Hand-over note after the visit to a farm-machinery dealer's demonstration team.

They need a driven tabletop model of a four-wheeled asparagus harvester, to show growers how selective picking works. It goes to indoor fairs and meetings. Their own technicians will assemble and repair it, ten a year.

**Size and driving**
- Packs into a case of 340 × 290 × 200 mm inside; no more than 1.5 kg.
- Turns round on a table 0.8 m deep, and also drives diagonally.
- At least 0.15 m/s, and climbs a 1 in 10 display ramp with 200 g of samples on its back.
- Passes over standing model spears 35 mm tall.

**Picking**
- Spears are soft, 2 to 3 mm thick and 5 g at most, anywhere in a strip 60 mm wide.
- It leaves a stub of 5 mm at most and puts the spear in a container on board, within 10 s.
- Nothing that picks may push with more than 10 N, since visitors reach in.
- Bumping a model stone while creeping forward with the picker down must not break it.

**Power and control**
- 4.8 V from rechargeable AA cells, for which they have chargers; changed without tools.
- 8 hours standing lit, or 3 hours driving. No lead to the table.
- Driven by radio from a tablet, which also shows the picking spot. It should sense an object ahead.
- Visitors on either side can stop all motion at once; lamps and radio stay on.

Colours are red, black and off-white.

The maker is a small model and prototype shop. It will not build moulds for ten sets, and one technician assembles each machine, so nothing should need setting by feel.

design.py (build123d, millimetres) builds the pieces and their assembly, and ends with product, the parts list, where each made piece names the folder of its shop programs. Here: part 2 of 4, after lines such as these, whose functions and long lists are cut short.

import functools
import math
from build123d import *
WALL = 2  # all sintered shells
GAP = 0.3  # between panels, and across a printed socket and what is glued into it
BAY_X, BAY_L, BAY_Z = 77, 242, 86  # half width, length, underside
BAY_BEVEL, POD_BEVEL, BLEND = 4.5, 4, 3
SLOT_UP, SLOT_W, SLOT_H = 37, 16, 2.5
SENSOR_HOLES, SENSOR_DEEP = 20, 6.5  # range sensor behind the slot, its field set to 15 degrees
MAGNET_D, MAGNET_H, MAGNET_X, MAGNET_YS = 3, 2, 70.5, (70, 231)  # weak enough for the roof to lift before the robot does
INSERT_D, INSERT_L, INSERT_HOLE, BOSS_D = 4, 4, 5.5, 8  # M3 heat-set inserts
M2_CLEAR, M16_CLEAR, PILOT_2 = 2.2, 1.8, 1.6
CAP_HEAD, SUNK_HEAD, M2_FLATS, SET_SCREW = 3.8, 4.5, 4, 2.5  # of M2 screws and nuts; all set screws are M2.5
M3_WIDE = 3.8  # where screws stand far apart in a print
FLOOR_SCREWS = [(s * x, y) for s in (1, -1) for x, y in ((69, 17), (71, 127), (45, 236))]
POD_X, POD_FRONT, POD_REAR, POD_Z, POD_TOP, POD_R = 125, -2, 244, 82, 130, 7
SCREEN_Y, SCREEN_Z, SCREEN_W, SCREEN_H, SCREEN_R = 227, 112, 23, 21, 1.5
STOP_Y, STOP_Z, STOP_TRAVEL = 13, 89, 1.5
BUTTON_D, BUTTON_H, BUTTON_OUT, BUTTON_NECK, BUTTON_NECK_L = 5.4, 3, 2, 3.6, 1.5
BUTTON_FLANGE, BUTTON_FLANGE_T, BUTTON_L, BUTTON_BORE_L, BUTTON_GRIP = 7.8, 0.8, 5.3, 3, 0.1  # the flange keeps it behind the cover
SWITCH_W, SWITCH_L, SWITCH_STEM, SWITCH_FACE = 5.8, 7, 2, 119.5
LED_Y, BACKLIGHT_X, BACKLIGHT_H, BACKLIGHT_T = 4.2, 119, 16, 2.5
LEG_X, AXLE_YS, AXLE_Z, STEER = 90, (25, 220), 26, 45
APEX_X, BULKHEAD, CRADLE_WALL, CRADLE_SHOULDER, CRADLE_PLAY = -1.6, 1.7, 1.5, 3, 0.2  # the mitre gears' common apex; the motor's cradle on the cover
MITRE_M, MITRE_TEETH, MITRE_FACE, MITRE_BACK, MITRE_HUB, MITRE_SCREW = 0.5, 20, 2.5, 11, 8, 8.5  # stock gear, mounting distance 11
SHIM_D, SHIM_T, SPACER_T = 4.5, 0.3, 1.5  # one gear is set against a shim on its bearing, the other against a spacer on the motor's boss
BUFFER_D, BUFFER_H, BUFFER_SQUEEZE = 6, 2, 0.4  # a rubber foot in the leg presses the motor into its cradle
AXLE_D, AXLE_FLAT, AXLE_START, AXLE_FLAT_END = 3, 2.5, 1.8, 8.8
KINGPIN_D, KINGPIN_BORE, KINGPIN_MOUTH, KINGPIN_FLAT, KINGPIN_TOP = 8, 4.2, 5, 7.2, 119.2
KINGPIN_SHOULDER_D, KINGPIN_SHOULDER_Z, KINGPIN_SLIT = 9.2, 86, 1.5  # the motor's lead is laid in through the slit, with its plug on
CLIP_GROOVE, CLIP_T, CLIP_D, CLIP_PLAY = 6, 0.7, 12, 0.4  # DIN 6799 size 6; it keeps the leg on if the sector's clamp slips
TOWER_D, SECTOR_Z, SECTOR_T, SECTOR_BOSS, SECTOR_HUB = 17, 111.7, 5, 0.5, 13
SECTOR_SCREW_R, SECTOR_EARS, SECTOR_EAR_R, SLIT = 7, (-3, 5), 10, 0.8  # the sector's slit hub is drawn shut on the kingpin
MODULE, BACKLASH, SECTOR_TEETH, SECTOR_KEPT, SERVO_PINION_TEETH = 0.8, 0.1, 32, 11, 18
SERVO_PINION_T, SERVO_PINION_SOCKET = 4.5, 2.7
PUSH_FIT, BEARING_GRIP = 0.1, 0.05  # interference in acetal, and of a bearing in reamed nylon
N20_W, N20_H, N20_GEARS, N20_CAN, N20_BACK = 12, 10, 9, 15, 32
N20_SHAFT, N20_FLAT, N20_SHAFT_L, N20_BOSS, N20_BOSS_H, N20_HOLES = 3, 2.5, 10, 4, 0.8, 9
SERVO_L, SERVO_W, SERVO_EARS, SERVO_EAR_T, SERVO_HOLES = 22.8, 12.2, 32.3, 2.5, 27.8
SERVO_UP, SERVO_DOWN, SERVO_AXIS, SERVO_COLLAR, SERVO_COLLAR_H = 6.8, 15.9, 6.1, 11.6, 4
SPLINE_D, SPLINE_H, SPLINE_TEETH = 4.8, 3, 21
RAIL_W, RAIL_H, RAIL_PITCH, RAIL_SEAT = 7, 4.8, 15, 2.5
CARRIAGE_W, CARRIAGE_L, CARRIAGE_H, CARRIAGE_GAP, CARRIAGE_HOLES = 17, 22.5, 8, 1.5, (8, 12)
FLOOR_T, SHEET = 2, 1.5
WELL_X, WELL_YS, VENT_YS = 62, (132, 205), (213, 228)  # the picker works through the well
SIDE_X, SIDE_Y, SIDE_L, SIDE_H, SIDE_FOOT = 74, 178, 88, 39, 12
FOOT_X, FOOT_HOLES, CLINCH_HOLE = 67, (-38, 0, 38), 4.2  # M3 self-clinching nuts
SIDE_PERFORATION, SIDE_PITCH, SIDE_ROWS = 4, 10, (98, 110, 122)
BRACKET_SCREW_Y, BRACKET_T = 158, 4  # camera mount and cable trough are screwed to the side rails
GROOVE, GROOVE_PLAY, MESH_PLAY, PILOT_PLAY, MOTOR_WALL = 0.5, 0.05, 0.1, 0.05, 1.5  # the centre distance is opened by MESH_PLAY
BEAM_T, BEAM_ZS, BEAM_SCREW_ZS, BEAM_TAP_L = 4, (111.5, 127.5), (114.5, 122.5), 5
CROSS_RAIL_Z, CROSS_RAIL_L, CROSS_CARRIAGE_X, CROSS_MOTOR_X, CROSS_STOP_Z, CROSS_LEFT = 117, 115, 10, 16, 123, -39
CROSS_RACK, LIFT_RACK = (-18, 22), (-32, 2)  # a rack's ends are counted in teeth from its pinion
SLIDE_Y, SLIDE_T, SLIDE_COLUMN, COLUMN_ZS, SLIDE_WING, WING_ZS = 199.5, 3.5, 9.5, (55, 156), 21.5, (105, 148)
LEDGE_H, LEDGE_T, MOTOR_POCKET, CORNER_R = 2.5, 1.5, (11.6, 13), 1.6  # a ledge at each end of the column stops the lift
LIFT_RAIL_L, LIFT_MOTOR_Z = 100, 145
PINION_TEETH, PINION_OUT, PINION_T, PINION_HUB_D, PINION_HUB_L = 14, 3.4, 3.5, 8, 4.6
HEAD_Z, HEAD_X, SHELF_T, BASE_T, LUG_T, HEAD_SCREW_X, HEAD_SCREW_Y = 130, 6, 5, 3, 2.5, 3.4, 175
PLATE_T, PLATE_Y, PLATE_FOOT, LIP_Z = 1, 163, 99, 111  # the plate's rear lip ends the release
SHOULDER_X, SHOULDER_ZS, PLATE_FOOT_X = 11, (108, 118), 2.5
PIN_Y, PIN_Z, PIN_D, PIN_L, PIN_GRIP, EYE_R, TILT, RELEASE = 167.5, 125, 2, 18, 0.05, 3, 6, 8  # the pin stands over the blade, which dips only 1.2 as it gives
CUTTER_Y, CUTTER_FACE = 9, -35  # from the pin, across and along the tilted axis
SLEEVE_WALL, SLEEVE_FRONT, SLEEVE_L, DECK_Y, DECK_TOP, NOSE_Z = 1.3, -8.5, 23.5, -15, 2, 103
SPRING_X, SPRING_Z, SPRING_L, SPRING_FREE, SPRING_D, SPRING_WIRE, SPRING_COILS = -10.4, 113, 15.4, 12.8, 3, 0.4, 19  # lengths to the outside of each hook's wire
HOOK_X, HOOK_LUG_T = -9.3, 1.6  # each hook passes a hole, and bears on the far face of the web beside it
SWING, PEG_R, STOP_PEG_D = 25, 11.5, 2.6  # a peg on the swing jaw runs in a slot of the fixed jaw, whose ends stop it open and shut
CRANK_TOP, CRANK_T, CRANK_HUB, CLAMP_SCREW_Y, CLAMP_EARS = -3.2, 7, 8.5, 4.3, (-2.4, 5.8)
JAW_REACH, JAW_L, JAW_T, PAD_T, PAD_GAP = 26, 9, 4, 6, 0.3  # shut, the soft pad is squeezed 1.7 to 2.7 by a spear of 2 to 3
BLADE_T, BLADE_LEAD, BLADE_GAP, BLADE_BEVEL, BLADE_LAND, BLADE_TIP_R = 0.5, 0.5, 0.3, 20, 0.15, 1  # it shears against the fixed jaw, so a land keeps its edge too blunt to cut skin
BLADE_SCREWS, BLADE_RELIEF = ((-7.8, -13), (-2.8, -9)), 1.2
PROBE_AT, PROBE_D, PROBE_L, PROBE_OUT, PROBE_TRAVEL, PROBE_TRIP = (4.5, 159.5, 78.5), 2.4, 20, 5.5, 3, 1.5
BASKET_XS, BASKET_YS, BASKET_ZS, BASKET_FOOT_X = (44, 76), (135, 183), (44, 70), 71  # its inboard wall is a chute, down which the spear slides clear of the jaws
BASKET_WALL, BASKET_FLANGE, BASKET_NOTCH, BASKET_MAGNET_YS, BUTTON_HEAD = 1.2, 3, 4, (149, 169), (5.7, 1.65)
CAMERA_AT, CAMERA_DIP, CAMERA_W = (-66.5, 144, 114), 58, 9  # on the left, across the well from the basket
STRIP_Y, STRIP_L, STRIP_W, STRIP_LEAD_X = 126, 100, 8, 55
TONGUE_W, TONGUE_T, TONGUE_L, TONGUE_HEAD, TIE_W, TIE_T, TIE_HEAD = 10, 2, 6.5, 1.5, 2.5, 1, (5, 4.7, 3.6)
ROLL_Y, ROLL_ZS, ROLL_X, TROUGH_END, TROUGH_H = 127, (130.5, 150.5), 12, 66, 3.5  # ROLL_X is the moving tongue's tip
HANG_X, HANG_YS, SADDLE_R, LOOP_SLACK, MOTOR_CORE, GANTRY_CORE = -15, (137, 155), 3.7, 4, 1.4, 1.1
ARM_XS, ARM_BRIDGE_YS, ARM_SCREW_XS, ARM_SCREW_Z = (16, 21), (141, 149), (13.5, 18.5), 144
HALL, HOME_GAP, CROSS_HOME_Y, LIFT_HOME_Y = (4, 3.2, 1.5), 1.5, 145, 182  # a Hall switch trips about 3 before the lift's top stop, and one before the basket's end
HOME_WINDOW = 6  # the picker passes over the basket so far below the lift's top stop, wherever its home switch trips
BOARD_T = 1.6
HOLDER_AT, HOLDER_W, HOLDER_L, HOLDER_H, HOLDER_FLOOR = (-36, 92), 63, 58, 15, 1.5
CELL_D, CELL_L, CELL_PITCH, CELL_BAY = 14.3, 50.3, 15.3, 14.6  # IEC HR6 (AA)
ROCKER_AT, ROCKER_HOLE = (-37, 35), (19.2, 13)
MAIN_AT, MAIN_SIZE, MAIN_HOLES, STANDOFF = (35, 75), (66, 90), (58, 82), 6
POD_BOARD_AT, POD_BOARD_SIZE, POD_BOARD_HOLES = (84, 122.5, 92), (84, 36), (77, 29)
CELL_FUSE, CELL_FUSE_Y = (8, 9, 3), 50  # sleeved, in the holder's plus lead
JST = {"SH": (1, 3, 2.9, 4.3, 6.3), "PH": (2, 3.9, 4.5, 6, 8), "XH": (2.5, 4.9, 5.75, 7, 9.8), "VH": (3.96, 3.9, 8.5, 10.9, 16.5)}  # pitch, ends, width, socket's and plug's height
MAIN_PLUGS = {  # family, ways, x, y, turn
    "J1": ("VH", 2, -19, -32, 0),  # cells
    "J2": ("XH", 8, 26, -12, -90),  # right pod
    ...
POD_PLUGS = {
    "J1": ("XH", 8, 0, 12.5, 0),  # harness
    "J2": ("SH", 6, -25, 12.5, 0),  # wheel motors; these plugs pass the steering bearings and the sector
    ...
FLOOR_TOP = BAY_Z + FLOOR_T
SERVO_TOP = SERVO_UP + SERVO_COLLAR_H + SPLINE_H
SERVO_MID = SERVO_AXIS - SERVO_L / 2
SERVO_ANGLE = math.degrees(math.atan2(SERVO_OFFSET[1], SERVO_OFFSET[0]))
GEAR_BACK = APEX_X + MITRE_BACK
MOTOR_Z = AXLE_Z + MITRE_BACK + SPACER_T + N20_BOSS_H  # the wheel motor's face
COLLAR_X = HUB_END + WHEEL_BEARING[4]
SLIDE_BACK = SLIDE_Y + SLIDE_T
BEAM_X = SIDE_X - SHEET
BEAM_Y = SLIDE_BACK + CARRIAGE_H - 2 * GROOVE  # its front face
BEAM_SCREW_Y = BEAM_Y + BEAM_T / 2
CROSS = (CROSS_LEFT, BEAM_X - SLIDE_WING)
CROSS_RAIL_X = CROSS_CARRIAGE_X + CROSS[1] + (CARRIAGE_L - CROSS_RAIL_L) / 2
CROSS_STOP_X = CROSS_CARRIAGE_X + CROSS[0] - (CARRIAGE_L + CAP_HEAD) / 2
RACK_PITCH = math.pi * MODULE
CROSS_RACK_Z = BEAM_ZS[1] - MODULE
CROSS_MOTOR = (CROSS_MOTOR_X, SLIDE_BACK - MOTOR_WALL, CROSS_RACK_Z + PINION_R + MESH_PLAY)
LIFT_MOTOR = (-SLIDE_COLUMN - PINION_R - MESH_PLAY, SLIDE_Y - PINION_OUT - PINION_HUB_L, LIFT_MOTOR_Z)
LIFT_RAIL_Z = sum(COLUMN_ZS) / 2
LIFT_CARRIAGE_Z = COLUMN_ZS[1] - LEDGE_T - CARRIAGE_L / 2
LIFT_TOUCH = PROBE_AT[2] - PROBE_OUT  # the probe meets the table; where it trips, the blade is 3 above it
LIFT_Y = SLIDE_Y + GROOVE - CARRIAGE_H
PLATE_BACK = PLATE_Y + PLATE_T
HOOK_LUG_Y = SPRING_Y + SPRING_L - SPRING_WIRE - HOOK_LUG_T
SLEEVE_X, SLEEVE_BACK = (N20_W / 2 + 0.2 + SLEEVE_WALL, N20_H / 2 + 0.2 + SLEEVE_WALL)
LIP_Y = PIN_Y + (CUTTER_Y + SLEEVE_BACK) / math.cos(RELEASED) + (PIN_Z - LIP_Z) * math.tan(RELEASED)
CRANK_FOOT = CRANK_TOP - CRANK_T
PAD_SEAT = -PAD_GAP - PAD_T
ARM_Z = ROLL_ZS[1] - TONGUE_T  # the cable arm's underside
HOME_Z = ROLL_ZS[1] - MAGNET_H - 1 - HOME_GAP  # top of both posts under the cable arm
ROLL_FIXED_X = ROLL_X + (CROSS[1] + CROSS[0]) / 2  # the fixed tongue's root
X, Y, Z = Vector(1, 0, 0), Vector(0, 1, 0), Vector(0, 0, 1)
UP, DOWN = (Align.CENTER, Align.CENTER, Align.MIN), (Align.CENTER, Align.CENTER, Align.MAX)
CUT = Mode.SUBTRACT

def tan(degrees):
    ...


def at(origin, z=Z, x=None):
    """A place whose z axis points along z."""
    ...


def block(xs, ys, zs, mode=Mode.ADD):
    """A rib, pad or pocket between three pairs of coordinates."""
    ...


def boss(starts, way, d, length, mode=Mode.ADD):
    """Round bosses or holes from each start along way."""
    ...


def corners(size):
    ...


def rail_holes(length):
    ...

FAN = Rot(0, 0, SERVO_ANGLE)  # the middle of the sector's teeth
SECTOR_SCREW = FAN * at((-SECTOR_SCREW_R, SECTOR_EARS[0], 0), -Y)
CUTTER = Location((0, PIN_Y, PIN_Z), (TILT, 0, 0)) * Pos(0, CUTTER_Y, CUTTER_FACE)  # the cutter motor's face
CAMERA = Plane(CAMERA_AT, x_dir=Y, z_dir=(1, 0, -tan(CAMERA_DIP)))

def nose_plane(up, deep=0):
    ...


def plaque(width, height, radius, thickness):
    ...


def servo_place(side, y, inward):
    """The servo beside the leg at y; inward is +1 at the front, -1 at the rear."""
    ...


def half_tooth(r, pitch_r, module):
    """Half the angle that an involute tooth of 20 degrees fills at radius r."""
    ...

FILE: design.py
def spur(teeth, kept=None):
    """A spur gear's outline with a tooth on +x; with kept, a fan of so many teeth."""
    pitch_r = MODULE * teeth / 2
    root, tip = pitch_r - 1.25 * MODULE, pitch_r + MODULE
    foot = max(root + 0.1, pitch_r * math.cos(math.radians(20)))
    numbers = range(-(kept // 2), kept // 2 + 1) if kept else range(teeth)

    def spot(k, r, hand):
        angle = 2 * math.pi * k / teeth + hand * half_tooth(max(r, foot), pitch_r, MODULE)
        return r * math.cos(angle), r * math.sin(angle)

    with BuildSketch() as outline:
        with BuildLine():
            for k in numbers:
                for hand in (-1, 1):
                    Line(spot(k, root, hand), spot(k, foot, hand))
                    ThreePointArc(*(spot(k, r, hand) for r in (foot, pitch_r, tip)))
                ThreePointArc(spot(k, tip, -1), spot(k, tip, 0), spot(k, tip, 1))
                if not kept or k < numbers[-1]:
                    ThreePointArc(spot(k, root, 1), spot(k + 0.5, root, 0), spot(k + 1, root, -1))
            if kept:
                Polyline(spot(numbers[-1], root, 1), (0, 0), spot(numbers[0], root, -1))
        make_face()
    return outline.sketch


def make_steering_sector():
    """Alike on both faces, so that it serves all four legs; its flat looks outboard."""
    with BuildPart() as sector:
        with BuildSketch():
            Circle(SECTOR_EAR_R)
            with Locations(FAN * Pos(0, SECTOR_EARS[0])):
                Rectangle(SECTOR_EAR_R, SECTOR_EARS[1] - SECTOR_EARS[0], align=(Align.MAX, Align.MIN), mode=Mode.INTERSECT)
            add(spur(SECTOR_TEETH, SECTOR_KEPT), rotation=SERVO_ANGLE)
            Circle(SECTOR_HUB / 2)
        extrude(amount=SECTOR_T / 2 - SECTOR_BOSS, both=True)
        Cylinder(5, SECTOR_T)
        with BuildSketch():
            Circle(KINGPIN_D / 2)
            with Locations((KINGPIN_FLAT - KINGPIN_D / 2, 0)):
                Rectangle(KINGPIN_D, KINGPIN_D, align=(Align.MIN, Align.CENTER), mode=CUT)
            with Locations(FAN):
                Rectangle(SECTOR_EAR_R + 1, SLIT, align=(Align.MAX, Align.CENTER))
        extrude(amount=SECTOR_T, both=True, mode=CUT)
        with Locations(SECTOR_SCREW):
            Cylinder(2.2, SECTOR_EAR_R, align=UP, mode=CUT)
            Cylinder(M2_CLEAR / 2, -SECTOR_EARS[0], align=DOWN, mode=CUT)
            Cylinder(PILOT_2 / 2, SECTOR_EAR_R, align=DOWN, mode=CUT)
    return sector.part


def make_steering_pinion():
    """The servo's 21-tooth spline bites into its socket."""
    with BuildPart() as pinion:
        extrude(spur(SERVO_PINION_TEETH), amount=SERVO_PINION_T, dir=Z)
        Cylinder((SPLINE_D - PUSH_FIT) / 2, SERVO_PINION_SOCKET, align=UP, mode=CUT)
        Hole(M2_CLEAR / 2)
    return pinion.part


def make_gantry_pinion():
    """Its hub stands toward the motor."""
    with BuildPart() as pinion:
        extrude(spur(PINION_TEETH), amount=PINION_T, dir=Z)
        Cylinder(PINION_HUB_D / 2, PINION_T + PINION_HUB_L, align=UP)
        Hole(N20_SHAFT / 2)
        boss([(0, 0, PINION_T + PINION_HUB_L / 2)], X, SET_SCREW, PINION_HUB_D, CUT)
    return pinion.part


def rack_gaps(ends):
    return [k * RACK_PITCH for k in range(ends[0], ends[1] + 1)]


def rack_teeth(ends):
    """The gaps of a rack along x with its teeth toward +y; the origin is a gap on the pitch line."""
    half = (RACK_PITCH / 2 + BACKLASH) / 2
    with BuildSketch() as gaps:
        with Locations(*[(x, 0) for x in rack_gaps(ends)]):
            Polygon(*[(hand * (half + y * tan(20)), y) for hand, y in ((1, -1.25 * MODULE), (1, MODULE), (-1, MODULE), (-1, -1.25 * MODULE))], align=None)
    return gaps.sketch


# ================================================================ floor and gantry
MAIN_POSTS = [(MAIN_AT[0] + u, MAIN_AT[1] + v) for u, v in corners(MAIN_HOLES)]
HOLDER_SCREWS = [(HOLDER_AT[0] + s * CELL_PITCH, HOLDER_AT[1]) for s in (1, -1)]
FOOT_SCREWS = [(s * FOOT_X, SIDE_Y + u) for s in (1, -1) for u in FOOT_HOLES]
BASKET_MAGNETS = [(FOOT_X, y) for y in BASKET_MAGNET_YS]
SIDE_SCREWS = [(s * (BEAM_SCREW_Y - SIDE_Y), z - FLOOR_TOP) for s in (1, -1) for z in BEAM_SCREW_ZS]
SIDE_PILOTS = [(s * (SIDE_Y - BRACKET_SCREW_Y), z - FLOOR_TOP) for s in (1, -1) for z in SIDE_ROWS[1:]]
CROSS_RAIL_SCREWS = [(CROSS_RAIL_X + s * u, CROSS_RAIL_Z) for s in (1, -1) for u in rail_holes(CROSS_RAIL_L)[:3:2]]
CROSS_CARRIAGE_SCREWS = [(CROSS_CARRIAGE_X + u, CROSS_RAIL_Z + v) for u, v in corners(CARRIAGE_HOLES)]
LIFT_RAIL_SCREWS = [(0, LIFT_RAIL_Z + u) for u in rail_holes(LIFT_RAIL_L)[::3]]
LIFT_CARRIAGE_SCREWS = [(v, LIFT_CARRIAGE_Z + u) for u, v in corners(CARRIAGE_HOLES)]
CROSS_MOTOR_SCREWS, LIFT_MOTOR_SCREWS = ([(x, z + s * N20_HOLES / 2) for s in (1, -1)] for x, _, z in (CROSS_MOTOR, LIFT_MOTOR))
ARM_SCREWS = [(x, ARM_SCREW_Z) for x in ARM_SCREW_XS]
# The tongues, each from its root: x runs to its tip, and the leads lie on z = 0.
TROUGH_TONGUE = at((ROLL_FIXED_X, ROLL_Y, ROLL_ZS[0]), Z, -X)
ARM_TONGUES = [at((ROLL_X - TONGUE_L, ROLL_Y, ROLL_ZS[1]), Z, X), at((HANG_X, HANG_YS[0], ROLL_ZS[1] - SADDLE_R), Y, -Z)]
LIFT_TONGUE = at((HANG_X, HANG_YS[1], HEAD_Z), -Y, -Z)
CROSS_HOME = at((ARM_XS[0] + CROSS[1], CROSS_HOME_Y, HOME_Z), Z, X)
LIFT_HOME = at((0, LIFT_HOME_Y, ROLL_ZS[1]), Z, X)


def make_floor():
    inset = WALL + GAP
    with BuildPart() as floor:
        with BuildSketch() as plan:
            with Locations((0, BAY_L / 2)):
                Rectangle(2 * (BAY_X - inset), BAY_L - 2 * inset)
            chamfer(plan.vertices(), BAY_BEVEL - 1)
            for ys in (WELL_YS, VENT_YS):
                with Locations((0, sum(ys) / 2)):
                    RectangleRounded(2 * WELL_X, ys[1] - ys[0], 2, mode=CUT)
            with Locations(ROCKER_AT):
                Rectangle(*ROCKER_HOLE, mode=CUT)
            with Locations((STRIP_LEAD_X, WELL_YS[0])):  # an open notch for the light strip's lead
                SlotCenterToCenter(2 * (WELL_YS[0] - STRIP_Y), 3, rotation=90, mode=CUT)
            for d, spots in ((M3_WIDE, FLOOR_SCREWS + FOOT_SCREWS), (M2_CLEAR, MAIN_POSTS + HOLDER_SCREWS), (MAGNET_D + GAP, BASKET_MAGNETS)):
                with Locations(*spots):
                    Circle(d / 2, mode=CUT)
        extrude(amount=FLOOR_T)
    return floor.part


def bent_strip(points, thickness):
    """The section of a sheet whose middle runs through points, bent at a radius of one thickness."""
    with BuildSketch() as section:
        with BuildLine():
            FilletPolyline(*points, radius=1.5 * thickness)
        trace(line_width=thickness)
    return section.sketch


def side_perforations():
    spots = [(k * SIDE_PITCH, z - FLOOR_TOP) for k in range(-3, 4) for z in SIDE_ROWS]
    return [spot for spot in spots if all(math.dist(spot, hole) > 1.4 * SIDE_PERFORATION for hole in SIDE_SCREWS + SIDE_PILOTS)]


def make_side_rail():
    """The web's outer face lies on z = 0, the foot's underside on y = 0."""
    with BuildPart() as rail:
        extrude(Plane.YZ * bent_strip([(SIDE_H, SHEET / 2), (SHEET / 2, SHEET / 2), (SHEET / 2, SIDE_FOOT)], SHEET), amount=SIDE_L / 2, both=True)
        boss([(u, v, 0) for u, v in side_perforations()], Z, SIDE_PERFORATION, SHEET, CUT)
        with Locations(*[at((u, v, 0), -Z) for u, v in SIDE_SCREWS]):
            CounterSinkHole(M2_CLEAR / 2, SUNK_HEAD / 2, SHEET, 90)
        boss([(u, v, 0) for u, v in SIDE_PILOTS], Z, PILOT_2, SHEET, CUT)
        boss([(u, 0, SIDE_X - FOOT_X) for u in FOOT_HOLES], Y, CLINCH_HOLE, SHEET, CUT)
    return rail.part


def make_beam():
    """A bar with the cross rail's groove in its face, and the rack in its top edge."""
    groove = (RAIL_W + GROOVE_PLAY) / 2
    with BuildPart() as beam:
        block((-BEAM_X, BEAM_X), (BEAM_Y, BEAM_Y + BEAM_T), BEAM_ZS)
        block((-BEAM_X, BEAM_X), (BEAM_Y, BEAM_Y + GROOVE), (CROSS_RAIL_Z - groove, CROSS_RAIL_Z + groove), CUT)
        extrude(Plane((CROSS_MOTOR_X, BEAM_Y, CROSS_RACK_Z), x_dir=X, z_dir=-Y) * rack_teeth(CROSS_RACK), amount=BEAM_T, dir=Y, mode=CUT)
        boss([(x, BEAM_Y, z) for x, z in CROSS_RAIL_SCREWS + [(CROSS_STOP_X, CROSS_STOP_Z)]], Y, 2, BEAM_T, CUT)  # M2
        for s in (1, -1):
            boss([(s * BEAM_X, BEAM_SCREW_Y, z) for z in BEAM_SCREW_ZS], -s * X, 2, BEAM_TAP_L, CUT)
    return beam.part


def cross_slide_outline():
    """Column and wing from the front; y is the height over the table."""
    left, (low, high) = -SLIDE_COLUMN - MODULE, COLUMN_ZS
    with BuildSketch() as plate:
        Polygon((left, low), (SLIDE_COLUMN, low), (SLIDE_COLUMN, WING_ZS[0]), (SLIDE_WING, WING_ZS[0]), (SLIDE_WING, WING_ZS[1]), (SLIDE_COLUMN, WING_ZS[1]), (SLIDE_COLUMN, high), (left, high), align=None)
        fillet(plate.vertices().filter_by(lambda v: abs(v.X - SLIDE_COLUMN) < 0.01 and low < v.Y < high), 3.5)
        fillet(plate.vertices().filter_by(lambda v: abs(v.X - SLIDE_WING) < 0.01 or not low + 1 < v.Y < high - 1), 1)
    return plate.sketch


def make_cross_slide():
    """The column has the lift rail's groove in its face and the rack in its left edge; the wing bears the cross motor."""
    groove, slot, front = (RAIL_W + GROOVE_PLAY) / 2, (CARRIAGE_W + GROOVE_PLAY) / 2, SLIDE_Y - LEDGE_H
    across = (-SLIDE_WING, SLIDE_WING)
    with BuildPart() as slide:
        extrude(Plane.XZ.offset(-front) * cross_slide_outline(), amount=LEDGE_H + SLIDE_T, dir=Y)
        block(across, (front, SLIDE_Y), (COLUMN_ZS[0] + LEDGE_T, COLUMN_ZS[1] - LEDGE_T), CUT)
        block((-groove, groove), (front, SLIDE_Y + GROOVE), COLUMN_ZS, CUT)
        block(across, (SLIDE_BACK - GROOVE, SLIDE_BACK), (CROSS_RAIL_Z - slot, CROSS_RAIL_Z + slot), CUT)
        extrude(Plane((-SLIDE_COLUMN, SLIDE_Y, LIFT_MOTOR_Z), x_dir=Z, z_dir=-Y) * rack_teeth(LIFT_RACK), amount=SLIDE_T, dir=Y, mode=CUT)
        with BuildSketch(Plane.XZ.offset(-CROSS_MOTOR[1])):  # the motor's pocket, open at the wing's edge
            with Locations((CROSS_MOTOR_X - MOTOR_POCKET[0] / 2, CROSS_MOTOR[2])):
                RectangleRounded(2 * MOTOR_POCKET[0], MOTOR_POCKET[1], CORNER_R, align=(Align.MIN, Align.CENTER))
        extrude(amount=SLIDE_T, mode=CUT)
        for d, spots in ((N20_BOSS + PILOT_PLAY, [CROSS_MOTOR[::2]]), (M16_CLEAR, CROSS_MOTOR_SCREWS), (2, LIFT_RAIL_SCREWS + ARM_SCREWS)):  # the last are M2
            boss([(x, SLIDE_Y, z) for x, z in spots], Y, d, SLIDE_T, CUT)
        with Locations(*[at((x, SLIDE_Y, z), -Y) for x, z in CROSS_CARRIAGE_SCREWS]):
            CounterSinkHole(M2_CLEAR / 2, SUNK_HEAD / 2, SLIDE_T, 90)
    return slide.part


def make_basket():
    """Hangs on two magnets under the right end of the well, located by the heads of two foot screws; it is pulled off to be tipped into the tray."""
    (inboard, outboard), (front, rear), (low, rim) = BASKET_XS, BASKET_YS, BASKET_ZS
    slope = (BASKET_FOOT_X - inboard) / (rim - low)
    chute, lid = BASKET_WALL * math.hypot(1, slope), BAY_Z - BASKET_FLANGE
    with BuildPart() as basket:
        with BuildSketch(Plane.XZ.offset(-front)):
            Polygon((inboard, rim), (BASKET_FOOT_X, low), (outboard, low), (outboard, BAY_Z), (WELL_X, BAY_Z), (WELL_X, rim), align=None)
        extrude(amount=rear - front, dir=Y)
        fillet(basket.edges().filter_by(Axis.Y).group_by(Axis.Z)[0], BASKET_WALL)
        with BuildSketch(Plane.XZ.offset(-front - BASKET_WALL)):
            Polygon((inboard + chute, rim), (BASKET_FOOT_X + chute - slope * BASKET_WALL, low + BASKET_WALL), (outboard - BASKET_WALL, low + BASKET_WALL),
                    (outboard - BASKET_WALL, lid), (inboard + chute, lid), align=None)
        extrude(amount=rear - front - 2 * BASKET_WALL, dir=Y, mode=CUT)
        block((inboard, WELL_X), (PROBE_AT[1] - BASKET_NOTCH / 2, PROBE_AT[1] + BASKET_NOTCH / 2), (LIFT_TOUCH - HOME_WINDOW, rim), CUT)  # passes the probe
        boss([(FOOT_X, SIDE_Y + u, BAY_Z) for u in FOOT_HOLES[:2]], -Z, BUTTON_HEAD[0] + 2 * GAP, BUTTON_HEAD[1] + GAP, CUT)
        boss([(x, y, BAY_Z) for x, y in BASKET_MAGNETS], -Z, MAGNET_D + GAP, MAGNET_H, CUT)
    return basket.part


def bracket(side, y):
    """A plate against a side rail, from y back to its two screws."""
    face = side * BEAM_X
    with BuildPart() as plate:
        block((face, face - side * BRACKET_T), (y, BRACKET_SCREW_Y + 3), (SIDE_ROWS[1] - 3, SIDE_ROWS[2] + 3))
        boss([(face, BRACKET_SCREW_Y, z) for z in SIDE_ROWS[1:]], -side * X, M2_CLEAR, BRACKET_T, CUT)
    return plate.part


def make_camera_mount():
    with BuildPart() as mount:
        with BuildSketch(CAMERA.offset(1.5)):
            Rectangle(CAMERA_W + 2.6, CAMERA_W + 2.6)
        extrude(amount=-9.5)
        split(bisect_by=Plane.YZ.offset(-BEAM_X), keep=Keep.TOP)
        add(bracket(-1, CAMERA_AT[1]))
        with Locations(CAMERA.location):
            Box(CAMERA_W + GAP, CAMERA_W + GAP, 10, align=UP, mode=CUT)
    return mount.part


def tongue():
    """Leads are tied down on it, and its wider head keeps the tie on."""
    with BuildPart() as part:
        block((0, TONGUE_L), (-TONGUE_W / 2, TONGUE_W / 2), (-TONGUE_T, 0))
        block((TONGUE_L - TONGUE_HEAD, TONGUE_L), (-TONGUE_W / 2 - TIE_T, TONGUE_W / 2 + TIE_T), (-TONGUE_T, 0))
        fillet(part.edges().filter_by(Axis.Y).group_by(Axis.X)[-1], 0.6)
    return part.part


def hall_seat(place):
    """A pocket for a Hall switch, with a way out for its lead toward -y."""
    with Locations(place):
        Box(HALL[0] + GAP, HALL[1] + GAP, HALL[2], align=DOWN, mode=CUT)
        Box(HALL[0] - 1, 2 * HALL[1], HALL[2], align=(Align.CENTER, Align.MAX, Align.MAX), mode=CUT)


def make_cable_trough():
    """The fixed strand of the cross loop lies in it; its post bears the cross travel's home switch."""
    floor, half, post = ROLL_ZS[0], TONGUE_W / 2 + GAP, CROSS_HOME.position
    post_ys = (post.Y - 3.5, post.Y + 3.5)
    with BuildPart() as trough:
        block((ROLL_FIXED_X, TROUGH_END), (ROLL_Y - half - BASKET_WALL, ROLL_Y + half + BASKET_WALL), (floor - TONGUE_T, floor + TROUGH_H))
        block((ROLL_FIXED_X, TROUGH_END), (ROLL_Y - half, ROLL_Y + half), (floor, floor + TROUGH_H), CUT)
        add(TROUGH_TONGUE * tongue())
        block((TROUGH_END - 8, TROUGH_END), (ROLL_Y + half, post_ys[1]), (floor - TONGUE_T, floor + 1))
        block((post.X - 3.5, post.X + 3.5), post_ys, (SIDE_ROWS[2], HOME_Z))
        add(bracket(1, post_ys[0]))
        hall_seat(CROSS_HOME)
    return trough.part


def make_cable_arm():
    """Reaches forward from the cross slide, over the picker, and takes the leads from the cross loop to the lift's."""
    (left, right), (near, far), top = ARM_XS, ARM_BRIDGE_YS, ROLL_ZS[1]
    hang, front, root, saddle = (HANG_X - TONGUE_W / 2, HANG_X + TONGUE_W / 2), ROLL_Y - TONGUE_W / 2, ROLL_X - TONGUE_L, HANG_YS[0] - SADDLE_R
    magnet = [(left, CROSS_HOME_Y, HOME_Z + HOME_GAP)]
    with BuildPart() as arm:
        with BuildSketch(Plane.XY.offset(ARM_Z)):
            Polygon((left, SLIDE_Y), (left, far), (-3, far), (-3, saddle), (hang[0], saddle), (hang[0], front), (root, front), (root, near), (right, near), (right, SLIDE_Y), align=None)
        extrude(amount=TONGUE_T, dir=Z)
        block((right - BASKET_WALL, right), (near, SLIDE_Y), (top, top + 2.5))  # rib
        block((ARM_SCREW_XS[0] - 2.5, right), (SLIDE_Y - WALL, SLIDE_Y), (ARM_SCREW_Z - 3, top))
        with BuildSketch(Plane.YZ.offset(HANG_X)):  # a saddle turns the leads down
            with Locations((saddle, top - SADDLE_R)):
                Circle(SADDLE_R)
                Circle(SADDLE_R - TONGUE_T, mode=CUT)
                Rectangle(SADDLE_R, SADDLE_R, align=Align.MIN, mode=Mode.INTERSECT)
        extrude(amount=TONGUE_W / 2, both=True)
        for place in ARM_TONGUES:
            add(place * tongue())
        block((-3.5, left), (LIFT_HOME_Y - 3.5, LIFT_HOME_Y + 3.5), (HOME_Z + HOME_GAP, top))
        hall_seat(LIFT_HOME)
        boss(magnet, Z, 2 * MAGNET_D, MAGNET_H)
        boss(magnet, Z, MAGNET_D + GAP, MAGNET_H, CUT)
        boss([(x, SLIDE_Y, z) for x, z in ARM_SCREWS], -Y, M2_CLEAR, WALL, CUT)
    return arm.part


# ================================================================ picker
def make_lift_slide():
    """A slot locates it on the carriage, and a socket the lift motor on it."""
    outer, shelf, base = HEAD_X + GAP + LUG_T, (HEAD_Z, HEAD_Z + SHELF_T), LIFT_Y - BASE_T
    (x, face, z), slot = LIFT_MOTOR, CARRIAGE_W / 2 + GROOVE_PLAY
    w, h, lip = N20_H / 2 + 0.2, N20_W / 2 + 0.2, LIFT_MOTOR[1] + MOTOR_WALL
    with BuildPart() as slide:
        block((x + w, slot + MOTOR_WALL), (base, lip), (HEAD_Z, z + h + MOTOR_WALL))
        block((x - w - SLEEVE_WALL, -slot), (face - 6, lip), (z - h - MOTOR_WALL, z + h + MOTOR_WALL))
        block((-slot, slot), (LIFT_Y, lip), (HEAD_Z, z + 2 * h), CUT)
        block((x - w, x + w), (face - 6, face), (z - h, z + h), CUT)
        boss([LIFT_MOTOR], Y, N20_BOSS + PILOT_PLAY, MOTOR_WALL, CUT)
        boss([(u, face, v) for u, v in LIFT_MOTOR_SCREWS], Y, M16_CLEAR, MOTOR_WALL, CUT)
        block((-outer, outer), (PLATE_Y, base), shelf)
        with BuildSketch(Plane.YZ):  # gusset, with the post for the home magnet
            Polygon((PIN_Y, shelf[1]), (base, shelf[1]), (base, HOME_Z), (LIFT_HOME_Y, HOME_Z), align=None)
        extrude(amount=1, both=True)
        boss([(0, LIFT_HOME_Y, HOME_Z)], -Z, 2 * MAGNET_D, HOME_Z - shelf[1])
        boss([(0, LIFT_HOME_Y, HOME_Z)], -Z, MAGNET_D + GAP, MAGNET_H, CUT)
        for s in (1, -1):  # lugs for the fixed jaw's pin; they also locate the plate
            with BuildSketch(Plane.YZ.offset(s * outer)):
                with Locations((PIN_Y, PIN_Z)):
                    Circle(EYE_R + 0.5)
                    Rectangle(2 * EYE_R + 1, HEAD_Z - PIN_Z, align=(Align.CENTER, Align.MIN))
            extrude(amount=-s * LUG_T)
        with BuildSketch(Plane.XY.offset(HEAD_Z)):  # a finger to the tongue for the head's leads
            Polygon((HANG_X - TONGUE_W / 2, HANG_YS[1]), (HANG_X + TONGUE_W / 2, HANG_YS[1]), (2 - outer, PLATE_Y), (-outer, PLATE_Y + 4), (HANG_X - TONGUE_W / 2, HANG_YS[1] + 3), align=None)
        extrude(amount=3, dir=Z)
        add(LIFT_TONGUE * tongue())
        boss([(-outer, PIN_Y, PIN_Z)], X, PIN_D - PIN_GRIP, 2 * outer, CUT)
        boss([(s * HEAD_SCREW_X, HEAD_SCREW_Y, HEAD_Z) for s in (1, -1)], Z, PILOT_2, SHELF_T, CUT)
        boss([(u, LIFT_Y, v) for u, v in LIFT_CARRIAGE_SCREWS], -Y, M2_CLEAR, BASE_T, CUT)
    return slide.part


def picker_plate_outline(top):
    """The plate from the front, its neck drawn out to the height top."""
    with BuildSketch() as plate:
        half = [(PLATE_FOOT_X, PLATE_FOOT), (HEAD_X, SHOULDER_ZS[0]), (SHOULDER_X, SHOULDER_ZS[0]), (SHOULDER_X, SHOULDER_ZS[1]), (HEAD_X, SHOULDER_ZS[1]), (HEAD_X, top)]
        Polygon(*half, *[(-x, z) for x, z in half[::-1]], align=None)
        fillet(plate.vertices().filter_by(lambda v: v.Y < top - 1), 1.5)
        with Locations((-3, SPRING_Z), (3, SPRING_Z)):
            SlotOverall(10, 2.6, rotation=90, mode=CUT)
        with Locations((HOOK_X, SPRING_Z)):  # the spring's hook
            Circle(PLATE_T / 2, mode=CUT)
    return plate.sketch

def make_picker_plate():
    front, top, rear = PLATE_Y + PLATE_T / 2, HEAD_Z - PLATE_T / 2, LIP_Y + PLATE_T / 2
    with BuildPart() as plate:
        extrude(Plane.YZ * bent_strip([(front, SHOULDER_ZS[1] + 2), (front, top), (rear, top), (rear, LIP_Z)], PLATE_T), amount=HEAD_X, both=True)
        extrude(Plane.XZ.offset(-PLATE_BACK) * picker_plate_outline(SHOULDER_ZS[1] + 2), amount=PLATE_T, dir=-Y)
        boss([(s * HEAD_SCREW_X, HEAD_SCREW_Y, HEAD_Z) for s in (1, -1)], -Z, M2_CLEAR, PLATE_T, CUT)
    return plate.part


def make_fixed_jaw():
    """Anvil, motor sleeve and hinge eye in one, so that play in the hinge can't open the cut. Its origin is the motor's face; the spear is pressed against x = 0."""
    upright = lambda *place: CUTTER.inverse() * at(*place)  # from the picker's frame
    pin, slot_w = (-CUTTER_Y, -CUTTER_FACE), STOP_PEG_D + 0.6
    slot_end = SWING / 2 - math.degrees((slot_w - STOP_PEG_D) / 2 / PEG_R)
    with BuildPart() as jaw:
        with BuildSketch(Plane.XY.offset(-MOTOR_WALL)):
            with Locations((0, SLEEVE_FRONT)):
                RectangleRounded(2 * SLEEVE_X, SLEEVE_BACK - SLEEVE_FRONT, 1.5, align=(Align.CENTER, Align.MIN))
        extrude(amount=MOTOR_WALL + SLEEVE_L)
        with BuildSketch(Plane.YZ):  # web and eye
            Polygon((SLEEVE_FRONT, SLEEVE_L), (-N20_H / 2 - 0.7, SLEEVE_L), (pin[0] + EYE_R, pin[1]), (pin[0] - EYE_R + 0.2, pin[1] - 1), align=None)
            with Locations(pin):
                Circle(EYE_R)
        extrude(amount=HEAD_X, both=True)
        with BuildSketch(Plane.XY.offset(-MOTOR_WALL)) as deck:  # deck, with the slot for the swing jaw's peg
            Polygon((-SLEEVE_X, 0), (-SLEEVE_X, DECK_Y), (0, DECK_Y), (0, -JAW_REACH), (SLEEVE_X, -JAW_REACH), (SLEEVE_X, 0), align=None)
            fillet(deck.vertices().sort_by_distance((-SLEEVE_X, DECK_Y, 0))[0], 2)
            with BuildLine(mode=Mode.PRIVATE) as run:
                CenterArc((0, 0), PEG_R, -90 - slot_end, 2 * slot_end)
            SlotArc(run.edge(), slot_w, mode=CUT)
        extrude(amount=MOTOR_WALL + DECK_TOP, dir=Z)
        block((0, SLEEVE_X), (-JAW_REACH, JAW_L - JAW_REACH), (CRANK_FOOT + BLADE_GAP, 0))
        fillet(jaw.edges().filter_by(Axis.Z).group_by(Axis.Y)[0], 1)
        # a nose that the spring draws against the plate, and a lug for the spring's hook
        with Locations(upright((0, PLATE_BACK, NOSE_Z), Y, X)):
            Box(4, 4, 7.5, align=UP)
        with Locations(upright((HOOK_X, HOOK_LUG_Y, SPRING_Z), Y, X)):
            with Locations((0.5, 0, 0)):
                Box(4.4, 3.6, HOOK_LUG_T, align=UP)
            Cylinder(0.6, HOOK_LUG_T, align=UP, mode=CUT)
        Box(N20_W + 0.4, N20_H + 0.4, SLEEVE_L, align=UP, mode=CUT)
        Cylinder(N20_BOSS / 2 + 0.1, MOTOR_WALL, align=DOWN, mode=CUT)
        boss([(s * N20_HOLES / 2, 0, 0) for s in (1, -1)], -Z, M16_CLEAR, MOTOR_WALL, CUT)
        boss([(-HEAD_X, *pin)], X, PIN_D + PILOT_PLAY, 2 * HEAD_X, CUT)
        with Locations(upright(PROBE_AT)):
            Cylinder((PROBE_D + GAP) / 2, PROBE_L, align=UP, mode=CUT)
    return jaw.part


def make_swing_jaw():
    """Its slit hub is clamped on the shaft's flat with a feeler of BLADE_GAP between blade and anvil."""
    back, peg = PAD_SEAT - JAW_T, Vector(0, -PEG_R).rotate(Axis.Z, SWING / 2)
    screw = [(0, CLAMP_SCREW_Y, CRANK_FOOT + CRANK_T / 2)]
    with BuildPart() as jaw:
        with BuildSketch(Plane.XY.offset(CRANK_FOOT)) as plan:
            Polygon((CLAMP_EARS[1], CLAMP_SCREW_Y + 2.2), (CLAMP_EARS[0], CLAMP_SCREW_Y + 2.2), (CLAMP_EARS[0], 0), (back, -10), (back, -JAW_REACH), (PAD_SEAT, -JAW_REACH),
                    (PAD_SEAT, DECK_Y), (CRANK_HUB / 2, DECK_Y + 1.5), align=None)
            fillet(plan.vertices().filter_by(lambda v: v.X < back + 0.1 or v.X > 0), 1)
            Circle(CRANK_HUB / 2)
        extrude(amount=CRANK_T, dir=Z)
        boss([(peg.X, peg.Y, CRANK_TOP)], Z, STOP_PEG_D, 1 - CRANK_TOP)
        chamfer(jaw.edges().group_by(Axis.Z)[-1], 0.3)
        with BuildSketch(Plane.XY.offset(CRANK_FOOT)):  # D bore and slit
            Circle(N20_SHAFT / 2)
            with Locations((N20_FLAT - N20_SHAFT / 2, 0)):
                Rectangle(N20_SHAFT, N20_SHAFT, align=(Align.MIN, Align.CENTER), mode=CUT)
            Rectangle(SLIT, 2 * CLAMP_SCREW_Y, align=(Align.CENTER, Align.MIN))
        extrude(amount=CRANK_T, mode=CUT)
        boss([Vector(screw[0]) + CLAMP_EARS[0] * X], -X, CAP_HEAD + 0.4, CRANK_HUB, CUT)
        boss(screw, -X, M2_CLEAR, CRANK_HUB, CUT)
        boss(screw, X, PILOT_2, CRANK_HUB, CUT)
        boss([(x, y, CRANK_FOOT) for x, y in BLADE_SCREWS], Z, PILOT_2, CRANK_T, CUT)
    return jaw.part


def make_jaw_pad():
    return plaque(JAW_L - 1, CRANK_T - 1, 0.8, PAD_T)


def blade_outline():
    back, heel = PAD_SEAT - JAW_T, BLADE_SCREWS[1][1] + 2.5
    with BuildSketch() as blade:
        Polygon((back, -10), (back, 2 - JAW_REACH), (back + 3, -JAW_REACH), (BLADE_LEAD, -JAW_REACH), (BLADE_LEAD, JAW_L - JAW_REACH + 1), (BLADE_LEAD - BLADE_RELIEF, DECK_Y),
                (BLADE_LEAD - BLADE_RELIEF, heel), (back + 4, heel), align=None)
        fillet(blade.vertices().filter_by(lambda v: v.X < 0 or v.Y < 1 - JAW_REACH), BLADE_TIP_R)
        with Locations(*BLADE_SCREWS):
            Circle(M2_CLEAR / 2, mode=CUT)
    return blade.sketch


def make_blade():
    """Flat on top, where it passes under the fixed jaw; bevelled underneath, and round at its tip."""
    bevel = BLADE_T - BLADE_LAND
    with BuildPart() as blade:
        extrude(blade_outline(), amount=BLADE_T, dir=Z)
        with BuildSketch(Plane.XZ):
            Polygon((BLADE_LEAD - bevel / tan(BLADE_BEVEL), 0), (BLADE_LEAD, 0), (BLADE_LEAD, bevel), align=None)
        extrude(amount=JAW_REACH, dir=-Y, mode=CUT)
    return blade.part


def make_release_spring():
    with BuildPart() as spring:
        Cylinder(SPRING_D / 2, SPRING_L, align=UP)
        Hole(SPRING_D / 2 - SPRING_WIRE)
    return spring.part


# ================================================================ boards
def bare_board(size, holes):
    with BuildPart() as board:
        with BuildSketch():
            RectangleRounded(*size, 2)
            with Locations(*corners(holes)):
                Circle(M2_CLEAR / 2, mode=CUT)
        extrude(amount=BOARD_T)
    return board.part


def make_main_board():
    family, _, x, y, _ = MAIN_PLUGS["J1"]
    with BuildPart() as board:
        add(bare_board(MAIN_SIZE, MAIN_HOLES))
        boss([(x + s * JST[family][0] / 2, y + 0.55, 0) for s in (1, -1)], Z, 1.7, BOARD_T, CUT)  # the supply plug's pins
    return board.part


def make_pod_board():
    return bare_board(POD_BOARD_SIZE, POD_BOARD_HOLES)


# ================================================================ bought pieces
def stack(steps, bore=0):
    """A round part from steps of (diameter, from z, to z)."""
    with BuildPart() as part:
        for d, low, high in steps:
            boss([(0, 0, low)], Z, d, high - low)
        if bore:
            Hole(bore / 2)
    return part.part


@functools.cache
def make_screw(d, length, head_d, head_h, socket=0):
    """The head bears on z = 0; a cap or button head has a socket, a pan head a cross."""
    with BuildPart() as screw:
        Cylinder(head_d / 2, head_h, align=UP)
        fillet(screw.edges().group_by(Axis.Z)[-1], head_h * (0.1 if head_h >= d else 0.6))
        Cylinder(d / 2, length, align=DOWN)
        with BuildSketch(Plane.XY.offset(head_h)):
            if socket:
                RegularPolygon(socket / 2, 6, major_radius=False)
            else:
                Rectangle(d, d / 4)
                Rectangle(d / 4, d)
        extrude(amount=-0.55 * head_h, mode=CUT)
    return screw.part


def make_cap_screw(length):  # ISO 4762 M2
    return make_screw(2, length, CAP_HEAD, 2, 1.5)


def make_button_screw(length):  # ISO 7380 M3
    return make_screw(3, length, *BUTTON_HEAD, 2)


def make_pan_screw(d, length):  # ISO 7045
    return make_screw(d, length, 2 * d, 0.8 * d)


def make_tapping_screw(length):  # 2 mm, pan head
    return make_screw(2, length, CAP_HEAD, 1.66)


def make_sunk_screw(length):  # ISO 10642 M2; the head's top lies on z = 0
    with BuildPart() as screw:
        Cylinder(1, length, align=DOWN)
        Cone(1, SUNK_HEAD / 2, SUNK_HEAD / 2 - 1, align=DOWN)
        with BuildSketch():
            RegularPolygon(0.65, 6, major_radius=False)
        extrude(amount=-0.75, mode=CUT)
    return screw.part


def make_set_screw():  # ISO 4026, 3 long
    return stack([(SET_SCREW, -3, 0)])


def make_shim(thickness):
    return stack([(SHIM_D, 0, thickness)], AXLE_D + 0.05)


def make_buffer():
    """A self-adhesive rubber foot, stuck on at z = 0."""
    with BuildPart() as buffer:
        Cone(BUFFER_D / 2 - 0.5, BUFFER_D / 2, BUFFER_H, align=DOWN)
    return buffer.part


def hexagon(across, height, bore):
    with BuildPart() as part:
        with BuildSketch():
            RegularPolygon(across / 2, 6, major_radius=False)
            Circle(bore / 2, mode=CUT)
        extrude(amount=height)
    return part.part


def make_nut():  # ISO 4032 M2
    return hexagon(M2_FLATS, 1.6, 2)


def make_standoff():
    return hexagon(M2_FLATS, STANDOFF, 2)


def make_clinch_nut():  # M3
    return stack([(6.3, 0, 1.5), (CLINCH_HOLE, -0.9, 0)], 3)


def make_insert():
    return stack([(INSERT_D, -INSERT_L, 0)], 3)


def make_cable_tie():
    """Drawn tight round a tongue and the leads on it, in the tongue's frame; its head lies behind, with the tail cut flush."""
    length, width, height = TIE_HEAD
    inside = TONGUE_T + GANTRY_CORE
    with BuildPart() as tie:
        with Locations((0, 0, -TONGUE_T)):
            Box(width, length, height, align=DOWN)
        with BuildSketch(Plane.YZ):
            with Locations((0, inside / 2 - TONGUE_T)):
                RectangleRounded(TONGUE_W + 2 * TIE_T, inside + 2 * TIE_T, TIE_T)
                Rectangle(TONGUE_W, inside, mode=CUT)
        extrude(amount=TIE_W / 2, both=True)
    return tie.part


def make_home_switch():
    """A Hall switch in a flat TO-92 case, its face on z = 0."""
    with BuildPart() as switch:
        Box(*HALL, align=DOWN)
        chamfer(switch.edges().filter_by(Axis.Y).group_by(Axis.Z)[-1], 0.6)
    return switch.part


def make_cell_fuse():
    return plaque(*CELL_FUSE[:2], 2, CELL_FUSE[2])


def make_magnet():
    return stack([(MAGNET_D, 0, MAGNET_H)])


def make_dowel(length):  # ISO 2338
    return stack([(PIN_D, 0, length)])


def make_retaining_ring():
    with BuildPart() as ring:
        add(stack([(CLIP_D, 0, CLIP_T)], CLIP_GROOVE))
        block((0, CLIP_D), (-0.43 * CLIP_GROOVE, 0.43 * CLIP_GROOVE), (0, CLIP_T), CUT)
    return ring.part


def make_inner_ring(size):
    bore, outside, width = size[:3]
    return stack([(bore + 0.3 * (outside - bore), 0, width)], bore)


def make_outer_ring(size):
    """The flange lies at z = 0; the shields lie just below both faces."""
    bore, outside, width, flange, thick = size
    with BuildPart() as ring:
        add(stack([(flange, 0, thick), (outside, 0, width)], bore + 0.3 * (outside - bore) + 0.1))
        boss([(0, 0, 0), (0, 0, width - 0.25)], Z, bore + 0.7 * (outside - bore), 0.25, CUT)
    return ring.part


def make_mitre_gear():
    """The cone's apex is the origin; a tooth and the set screw lie on +x."""
    cone = MITRE_M * MITRE_TEETH / math.sqrt(2)
    small = 1 - MITRE_FACE / cone
    back = Plane((cone / math.sqrt(2), 0, cone / math.sqrt(2)), x_dir=(1, 0, -1), z_dir=(1, 0, 1))
    flank = [(h, (cone + h) * half_tooth(cone + h, cone, MITRE_M)) for h in (-1.4 * MITRE_M, -0.5 * MITRE_M, 0, 0.5 * MITRE_M, 0.95 * MITRE_M)]
    outline = [back.from_local_coords((h, hand * t)) for hand in (1, -1) for h, t in flank[::hand]]
    tooth = Solid.make_loft([Wire.make_polygon([p * f for p in outline]) for f in (1, small)], ruled=True)
    root, heel = back.from_local_coords((-1.25 * MITRE_M, 0)), back.from_local_coords((-1.1, 0))
    with BuildPart() as gear:
        with BuildSketch(Plane.XZ):
            Polygon((0, root.Z * small * 0.99), (root.X * small * 0.99, root.Z * small * 0.99), (root.X * 1.01, root.Z * 1.01), (MITRE_HUB / 2, heel.Z + 0.3),
                    (MITRE_HUB / 2, MITRE_BACK), (0, MITRE_BACK), align=None)
        revolve(axis=Axis.Z)
        with PolarLocations(0, MITRE_TEETH):
            add(tooth)
        Hole(AXLE_D / 2 + 0.01)
        boss([(0, 0, MITRE_SCREW)], X, SET_SCREW, MITRE_HUB, CUT)
    return gear.part


def make_gearmotor():
    """N20: its face lies on z = 0, the screws along x."""
    end = -N20_GEARS - N20_CAN
    with BuildPart() as motor:
        for top, thick in ((0, 1.5), (1 - N20_GEARS, 1), (end - 2, 1)):  # two gear plates, and the encoder's board
            block((-N20_W / 2, N20_W / 2), (-N20_H / 2, N20_H / 2), (top - thick, top))
        boss([(s * (N20_W / 2 - 1.1), s * (1.1 - N20_H / 2), 0) for s in (1, -1)], -Z, 2, N20_GEARS)
        boss([(-1.8, -1.8, -N20_GEARS)], Z, 5.8, 4)
        Cylinder(N20_BOSS / 2, N20_BOSS_H, align=UP)
        Cylinder(N20_SHAFT / 2 + 0.03, 4, mode=CUT)
        boss([(s * N20_HOLES / 2, 0, 0) for s in (1, -1)], -Z, 1.6, 2, CUT)
        with BuildSketch(Plane.XY.offset(-N20_GEARS)):
            Circle(N20_W / 2)
            Rectangle(N20_W + 1, N20_H, mode=Mode.INTERSECT)
        extrude(amount=-N20_CAN)
        add(stack([(5, end - 2, end), (1, -N20_BACK, end), (7.6, -N20_BACK, 3 - N20_BACK)]))  # rear bearing, shaft and magnet
    return motor.part


def make_gearmotor_shaft():
    """Its flat looks along +x."""
    with BuildPart() as shaft:
        add(stack([(N20_SHAFT - 0.02, -4.5, N20_SHAFT_L), (7, -4.5, -1.7)]))
        block((N20_FLAT - N20_SHAFT / 2, N20_SHAFT), (-N20_SHAFT, N20_SHAFT), (N20_BOSS_H + 0.2, N20_SHAFT_L), CUT)
    return shaft.part


def make_servo():
    """The ears seat on z = 0, the lead leaves at +x."""
    with BuildPart() as case:
        block((SERVO_AXIS - SERVO_L, SERVO_AXIS), (-SERVO_W / 2, SERVO_W / 2), (-SERVO_DOWN, SERVO_UP))
        fillet(case.edges().filter_by(Axis.Z), 0.6)
        with BuildSketch():
            with Locations((SERVO_MID, 0)):
                RectangleRounded(SERVO_EARS, SERVO_W, 1)
                with GridLocations(SERVO_HOLES, 1, 2, 1):
                    Circle(1.05, mode=CUT)
        extrude(amount=SERVO_EAR_T)
        boss([(0, 0, SERVO_UP)], Z, SERVO_COLLAR, SERVO_COLLAR_H)
        boss([(-6.6, 0, SERVO_UP)], Z, 5.6, SERVO_COLLAR_H)
        boss([(0, 0, SERVO_UP + SERVO_COLLAR_H)], -Z, SPLINE_D + 0.1, 2, CUT)
    return case.part


def make_servo_output():
    with BuildPart() as output:
        add(stack([(SPLINE_D, SERVO_TOP - SPLINE_H - 2, SERVO_TOP)]))
        with Locations((0, 0, SERVO_TOP)):
            with PolarLocations(SPLINE_D / 2, SPLINE_TEETH):
                Box(0.5, 0.3, SPLINE_H - 0.4, align=DOWN, mode=CUT)
            Hole(1, SPLINE_H + 1)
    return output.part


def rail_section(play=0):
    w, h = RAIL_W / 2 + play, RAIL_H + play
    half = [(w, -play), (w, 2.2), (w - 0.6, 2.8), (w - 0.6, 3.3), (w, 3.8), (w, h)]
    with BuildSketch(Plane.YZ) as section:
        Polygon(*half, *[(-y, z) for y, z in half[::-1]], align=None)
    return section.sketch


def make_rail(length):
    with BuildPart() as rail:
        extrude(rail_section(), amount=length / 2, both=True)
        with Locations(*[(x, 0, RAIL_H) for x in rail_holes(length)]):
            CounterBoreHole(1.2, 2.1, RAIL_H - RAIL_SEAT)
    return rail.part


def make_carriage():
    with BuildPart() as carriage:
        block((-6.75, 6.75), (-CARRIAGE_W / 2, CARRIAGE_W / 2), (CARRIAGE_GAP, CARRIAGE_H))
        block((-CARRIAGE_L / 2, CARRIAGE_L / 2), (0.25 - CARRIAGE_W / 2, CARRIAGE_W / 2 - 0.25), (CARRIAGE_GAP, CARRIAGE_H - 0.3))
        extrude(rail_section(0.05), amount=CARRIAGE_L, both=True, mode=CUT)
        boss([(x, y, CARRIAGE_H) for x, y in corners(CARRIAGE_HOLES)], -Z, 2, 3, CUT)
    return carriage.part


def make_probe_barrel():
    with BuildPart() as barrel:
        Cylinder(PROBE_D / 2, PROBE_L, align=UP)
        boss([(0, 0, 0)], Z, 1.25, 2, CUT)
        boss([(0, 0, 2)], Z, 1.75, 4 + PROBE_TRAVEL, CUT)
    return barrel.part


def make_probe_plunger():
    return stack([(2.2, -PROBE_OUT, 1.5 - PROBE_OUT), (1.2, -PROBE_OUT, 2), (1.7, 2, 6)])


def make_stop_switch():
    """Its face lies on z = 0; the terminals stand out at +x."""
    with BuildPart() as body:
        Box(SWITCH_W, SWITCH_W, SWITCH_L, align=DOWN)
        for z in (-2.5, -4.5):
            block((0, SWITCH_W / 2 + 2.5), (-0.2, 0.2), (z - 0.4, z + 0.4))
        boss([(0, 0, 0)], -Z, SWITCH_STEM + 0.1, 1, CUT)
        boss([(0, 0, -1)], -Z, 3.6, 1.5 + STOP_TRAVEL, CUT)
    return body.part


def make_stop_plunger():
    tip = POD_X + BUTTON_OUT - BUTTON_L + BUTTON_BORE_L - SWITCH_FACE
    return stack([(3.5, -2.5, -1), (SWITCH_STEM, -1, tip)])


def make_led():
    with BuildPart() as led:
        add(stack([(3.8, 0, 1), (3, 1, 5.15)]))
        fillet(led.edges().group_by(Axis.Z)[-1], 1.4)
        Box(3, 0.5, 4, align=DOWN)
    return led.part


def make_backlight():
    return plaque(SCREEN_W, BACKLIGHT_H, 0.5, BACKLIGHT_T)


def make_range_sensor():
    with BuildPart() as sensor:
        Box(SENSOR_HOLES + 5, 10, BOARD_T, align=DOWN)
        Box(5, 2.5, 1.6, align=UP)
        boss([(s * SENSOR_HOLES / 2, 0, 0) for s in (1, -1)], -Z, M2_CLEAR, BOARD_T, CUT)
    return sensor.part


def make_camera():
    with BuildPart() as camera:
        Box(CAMERA_W, CAMERA_W, 3.5, align=UP)
        Cylinder(3.5, 6, align=UP)
        boss([(0, 0, 6)], -Z, 2.5, 0.6, CUT)
    return camera.part


def make_light_strip():
    with BuildPart() as strip:
        Box(STRIP_L, STRIP_W, 0.6, align=UP)
        with GridLocations(STRIP_L / 6, 1, 6, 1):
            Box(3.5, 2.8, 2, align=UP)
    return strip.part


CELL_XS = [(k - 1.5) * CELL_PITCH for k in range(4)]
CELL_Z = HOLDER_FLOOR + CELL_D / 2


def make_cell_holder():
    with BuildPart() as tray:
        Box(HOLDER_W, HOLDER_L, HOLDER_H, align=UP)
        fillet(tray.edges().filter_by(Axis.Z), 1)
        block((1 - HOLDER_W / 2, HOLDER_W / 2 - 1), (1.5 - HOLDER_L / 2, HOLDER_L / 2 - 1.5), (HOLDER_FLOOR, HOLDER_H), CUT)
        block((-HOLDER_W, HOLDER_W), (-14, 14), (HOLDER_H - 6, HOLDER_H), CUT)  # room for fingers
        with Locations((0, -18, HOLDER_FLOOR), (0, 18, HOLDER_FLOOR)):  # cradles that reach over the cells' middles
            Box(HOLDER_W - 2, 8, CELL_BAY / 2 + 2.8, align=UP)
        boss([(x, 1.5 - HOLDER_L / 2, HOLDER_FLOOR + CELL_BAY / 2 - 0.02) for x in CELL_XS], Y, CELL_BAY, HOLDER_L - 3, CUT)
        boss([(s * CELL_PITCH, 0, 0) for s in (1, -1)], Z, M2_CLEAR, HOLDER_FLOOR, CUT)
    return tray.part


def make_cell_contact():
    """A conical spring for a cell's foot, as pressed; the cell reaches the opposite wall's stud."""
    with BuildPart() as contact:
        Cone(4.5, 2.5, HOLDER_L - 3 - CELL_L + 0.3, align=UP)
        Cone(3.9, 1.9, HOLDER_L - 3 - CELL_L + 0.3, align=UP, mode=CUT)
    return contact.part


def make_cell():
    return stack([(CELL_D, 0, CELL_L - 1.2), (5.1, 0, CELL_L)])


def make_rocker_switch():
    with BuildPart() as switch:
        Box(21, 15, 2, align=UP)
        Box(ROCKER_HOLE[0] - 0.2, ROCKER_HOLE[1] - 0.3, 11, align=DOWN)
        with GridLocations(7, 1, 2, 1):
            Box(0.8, 4.8, 17.1, align=DOWN)
        with BuildSketch(Plane.XZ):
            Polygon((-8.3, 2), (8.3, 2), (8.3, 5), (-8.3, 3), align=None)
        extrude(amount=5, both=True)
    return switch.part


def make_plug(family, ways):
    """A JST socket with its keyed plug in it."""
    pitch, ends, width, socket, top = JST[family]
    length = pitch * (ways - 1) + ends
    with BuildPart() as plug:
        Box(length, width, socket, align=UP)
        Box(length - 1, width - 1.2, top, align=UP)
        block((-0.5, 0.5), (0, width / 2), (socket, top))
    return plug.part


# ================================================================ where things stand
CORNERS = [(side, y, inward) for side in (1, -1) for y, inward in zip(AXLE_YS, (1, -1))]
CORNER_NAMES = ["front right", "rear right", "front left", "rear left"]
LEGS = [at((side * LEG_X, y, 0), Z, side * X) for side, y, _ in CORNERS]
AXLES = [leg * at((0, 0, AXLE_Z), X, -Z) for leg in LEGS]
SERVOS = [servo_place(*corner) for corner in CORNERS]
WHEEL_MOTOR = at((APEX_X, 0, MOTOR_Z), -Z, Y)
MOTOR_GEAR = at((APEX_X, 0, AXLE_Z), Z, X) * Rot(0, 0, 180 / MITRE_TEETH)
MITRE_SET_SCREW = at((AXLE_FLAT - AXLE_D / 2 + 3, 0, MITRE_SCREW), X)
WHEEL_SEATS = [at((0, 0, GEAR_BACK + SHIM_T)), at((0, 0, COLLAR_X), -Z)]
STEER_SEATS = [at((0, 0, KINGPIN_SHOULDER_Z)), at((0, 0, SECTOR_Z), -Z)]
POD_BOARDS = [at((s * POD_BOARD_AT[0], *POD_BOARD_AT[1:]), s * X, s * Y) for s in (1, -1)]
MAIN_BOARD = Pos(*MAIN_AT, FLOOR_TOP + STANDOFF)
CROSS_DRIVE, LIFT_DRIVE = at(CROSS_MOTOR, Y, -Z), at(LIFT_MOTOR, Y, Z)
GANTRY_SHAFTS = [CROSS_DRIVE, at(LIFT_MOTOR, Y, X)]  # flat, set screw and a tooth look toward the rack
CUTTER_DRIVE = CUTTER * at((0, 0, 0), -Z, X)
TIES = [place * Pos((TONGUE_L - TONGUE_HEAD) / 2, 0, 0) for place in (TROUGH_TONGUE, *ARM_TONGUES, LIFT_TONGUE)]
HOLDER = Pos(*HOLDER_AT, FLOOR_TOP)
CELLS = [HOLDER * at((x, way * (CELL_L + 1.5 - HOLDER_L / 2), CELL_Z), -way * Y) for x, way in zip(CELL_XS, (1, -1, 1, -1))]
PROBE = Pos(PROBE_AT)
FUSE = Pos(HOLDER_AT[0] + CELL_XS[0], CELL_FUSE_Y, FLOOR_TOP)
SENSOR = nose_plane(SLOT_UP, SENSOR_DEEP).location
STOPS = [at((s * SWITCH_FACE, STOP_Y, STOP_Z), s * X, Y) for s in (1, -1)]
BOARDS = [("Main board-1", MAIN_BOARD, MAIN_PLUGS), ("Pod board-1", POD_BOARDS[0], POD_PLUGS), ("Pod board-2", POD_BOARDS[1], POD_PLUGS)]


def plugs(family, ways):
    """Board and place of each plug of that kind."""
    return [(name, board * Pos(x, y, BOARD_T) * Rot(0, 0, turn)) for name, board, table in BOARDS for *kind, x, y, turn in table.values() if kind == [family, ways]]


def main_plug(ref):
    family, _, x, y, _ = MAIN_PLUGS[ref]
    return (MAIN_BOARD * Pos(x, y, BOARD_T + JST[family][4])).position


def pod_plug(ref):
    """On the right pod's board."""
    family, _, x, y, _ = POD_PLUGS[ref]
    return (POD_BOARDS[0] * Pos(x, y, BOARD_T + JST[family][4])).position
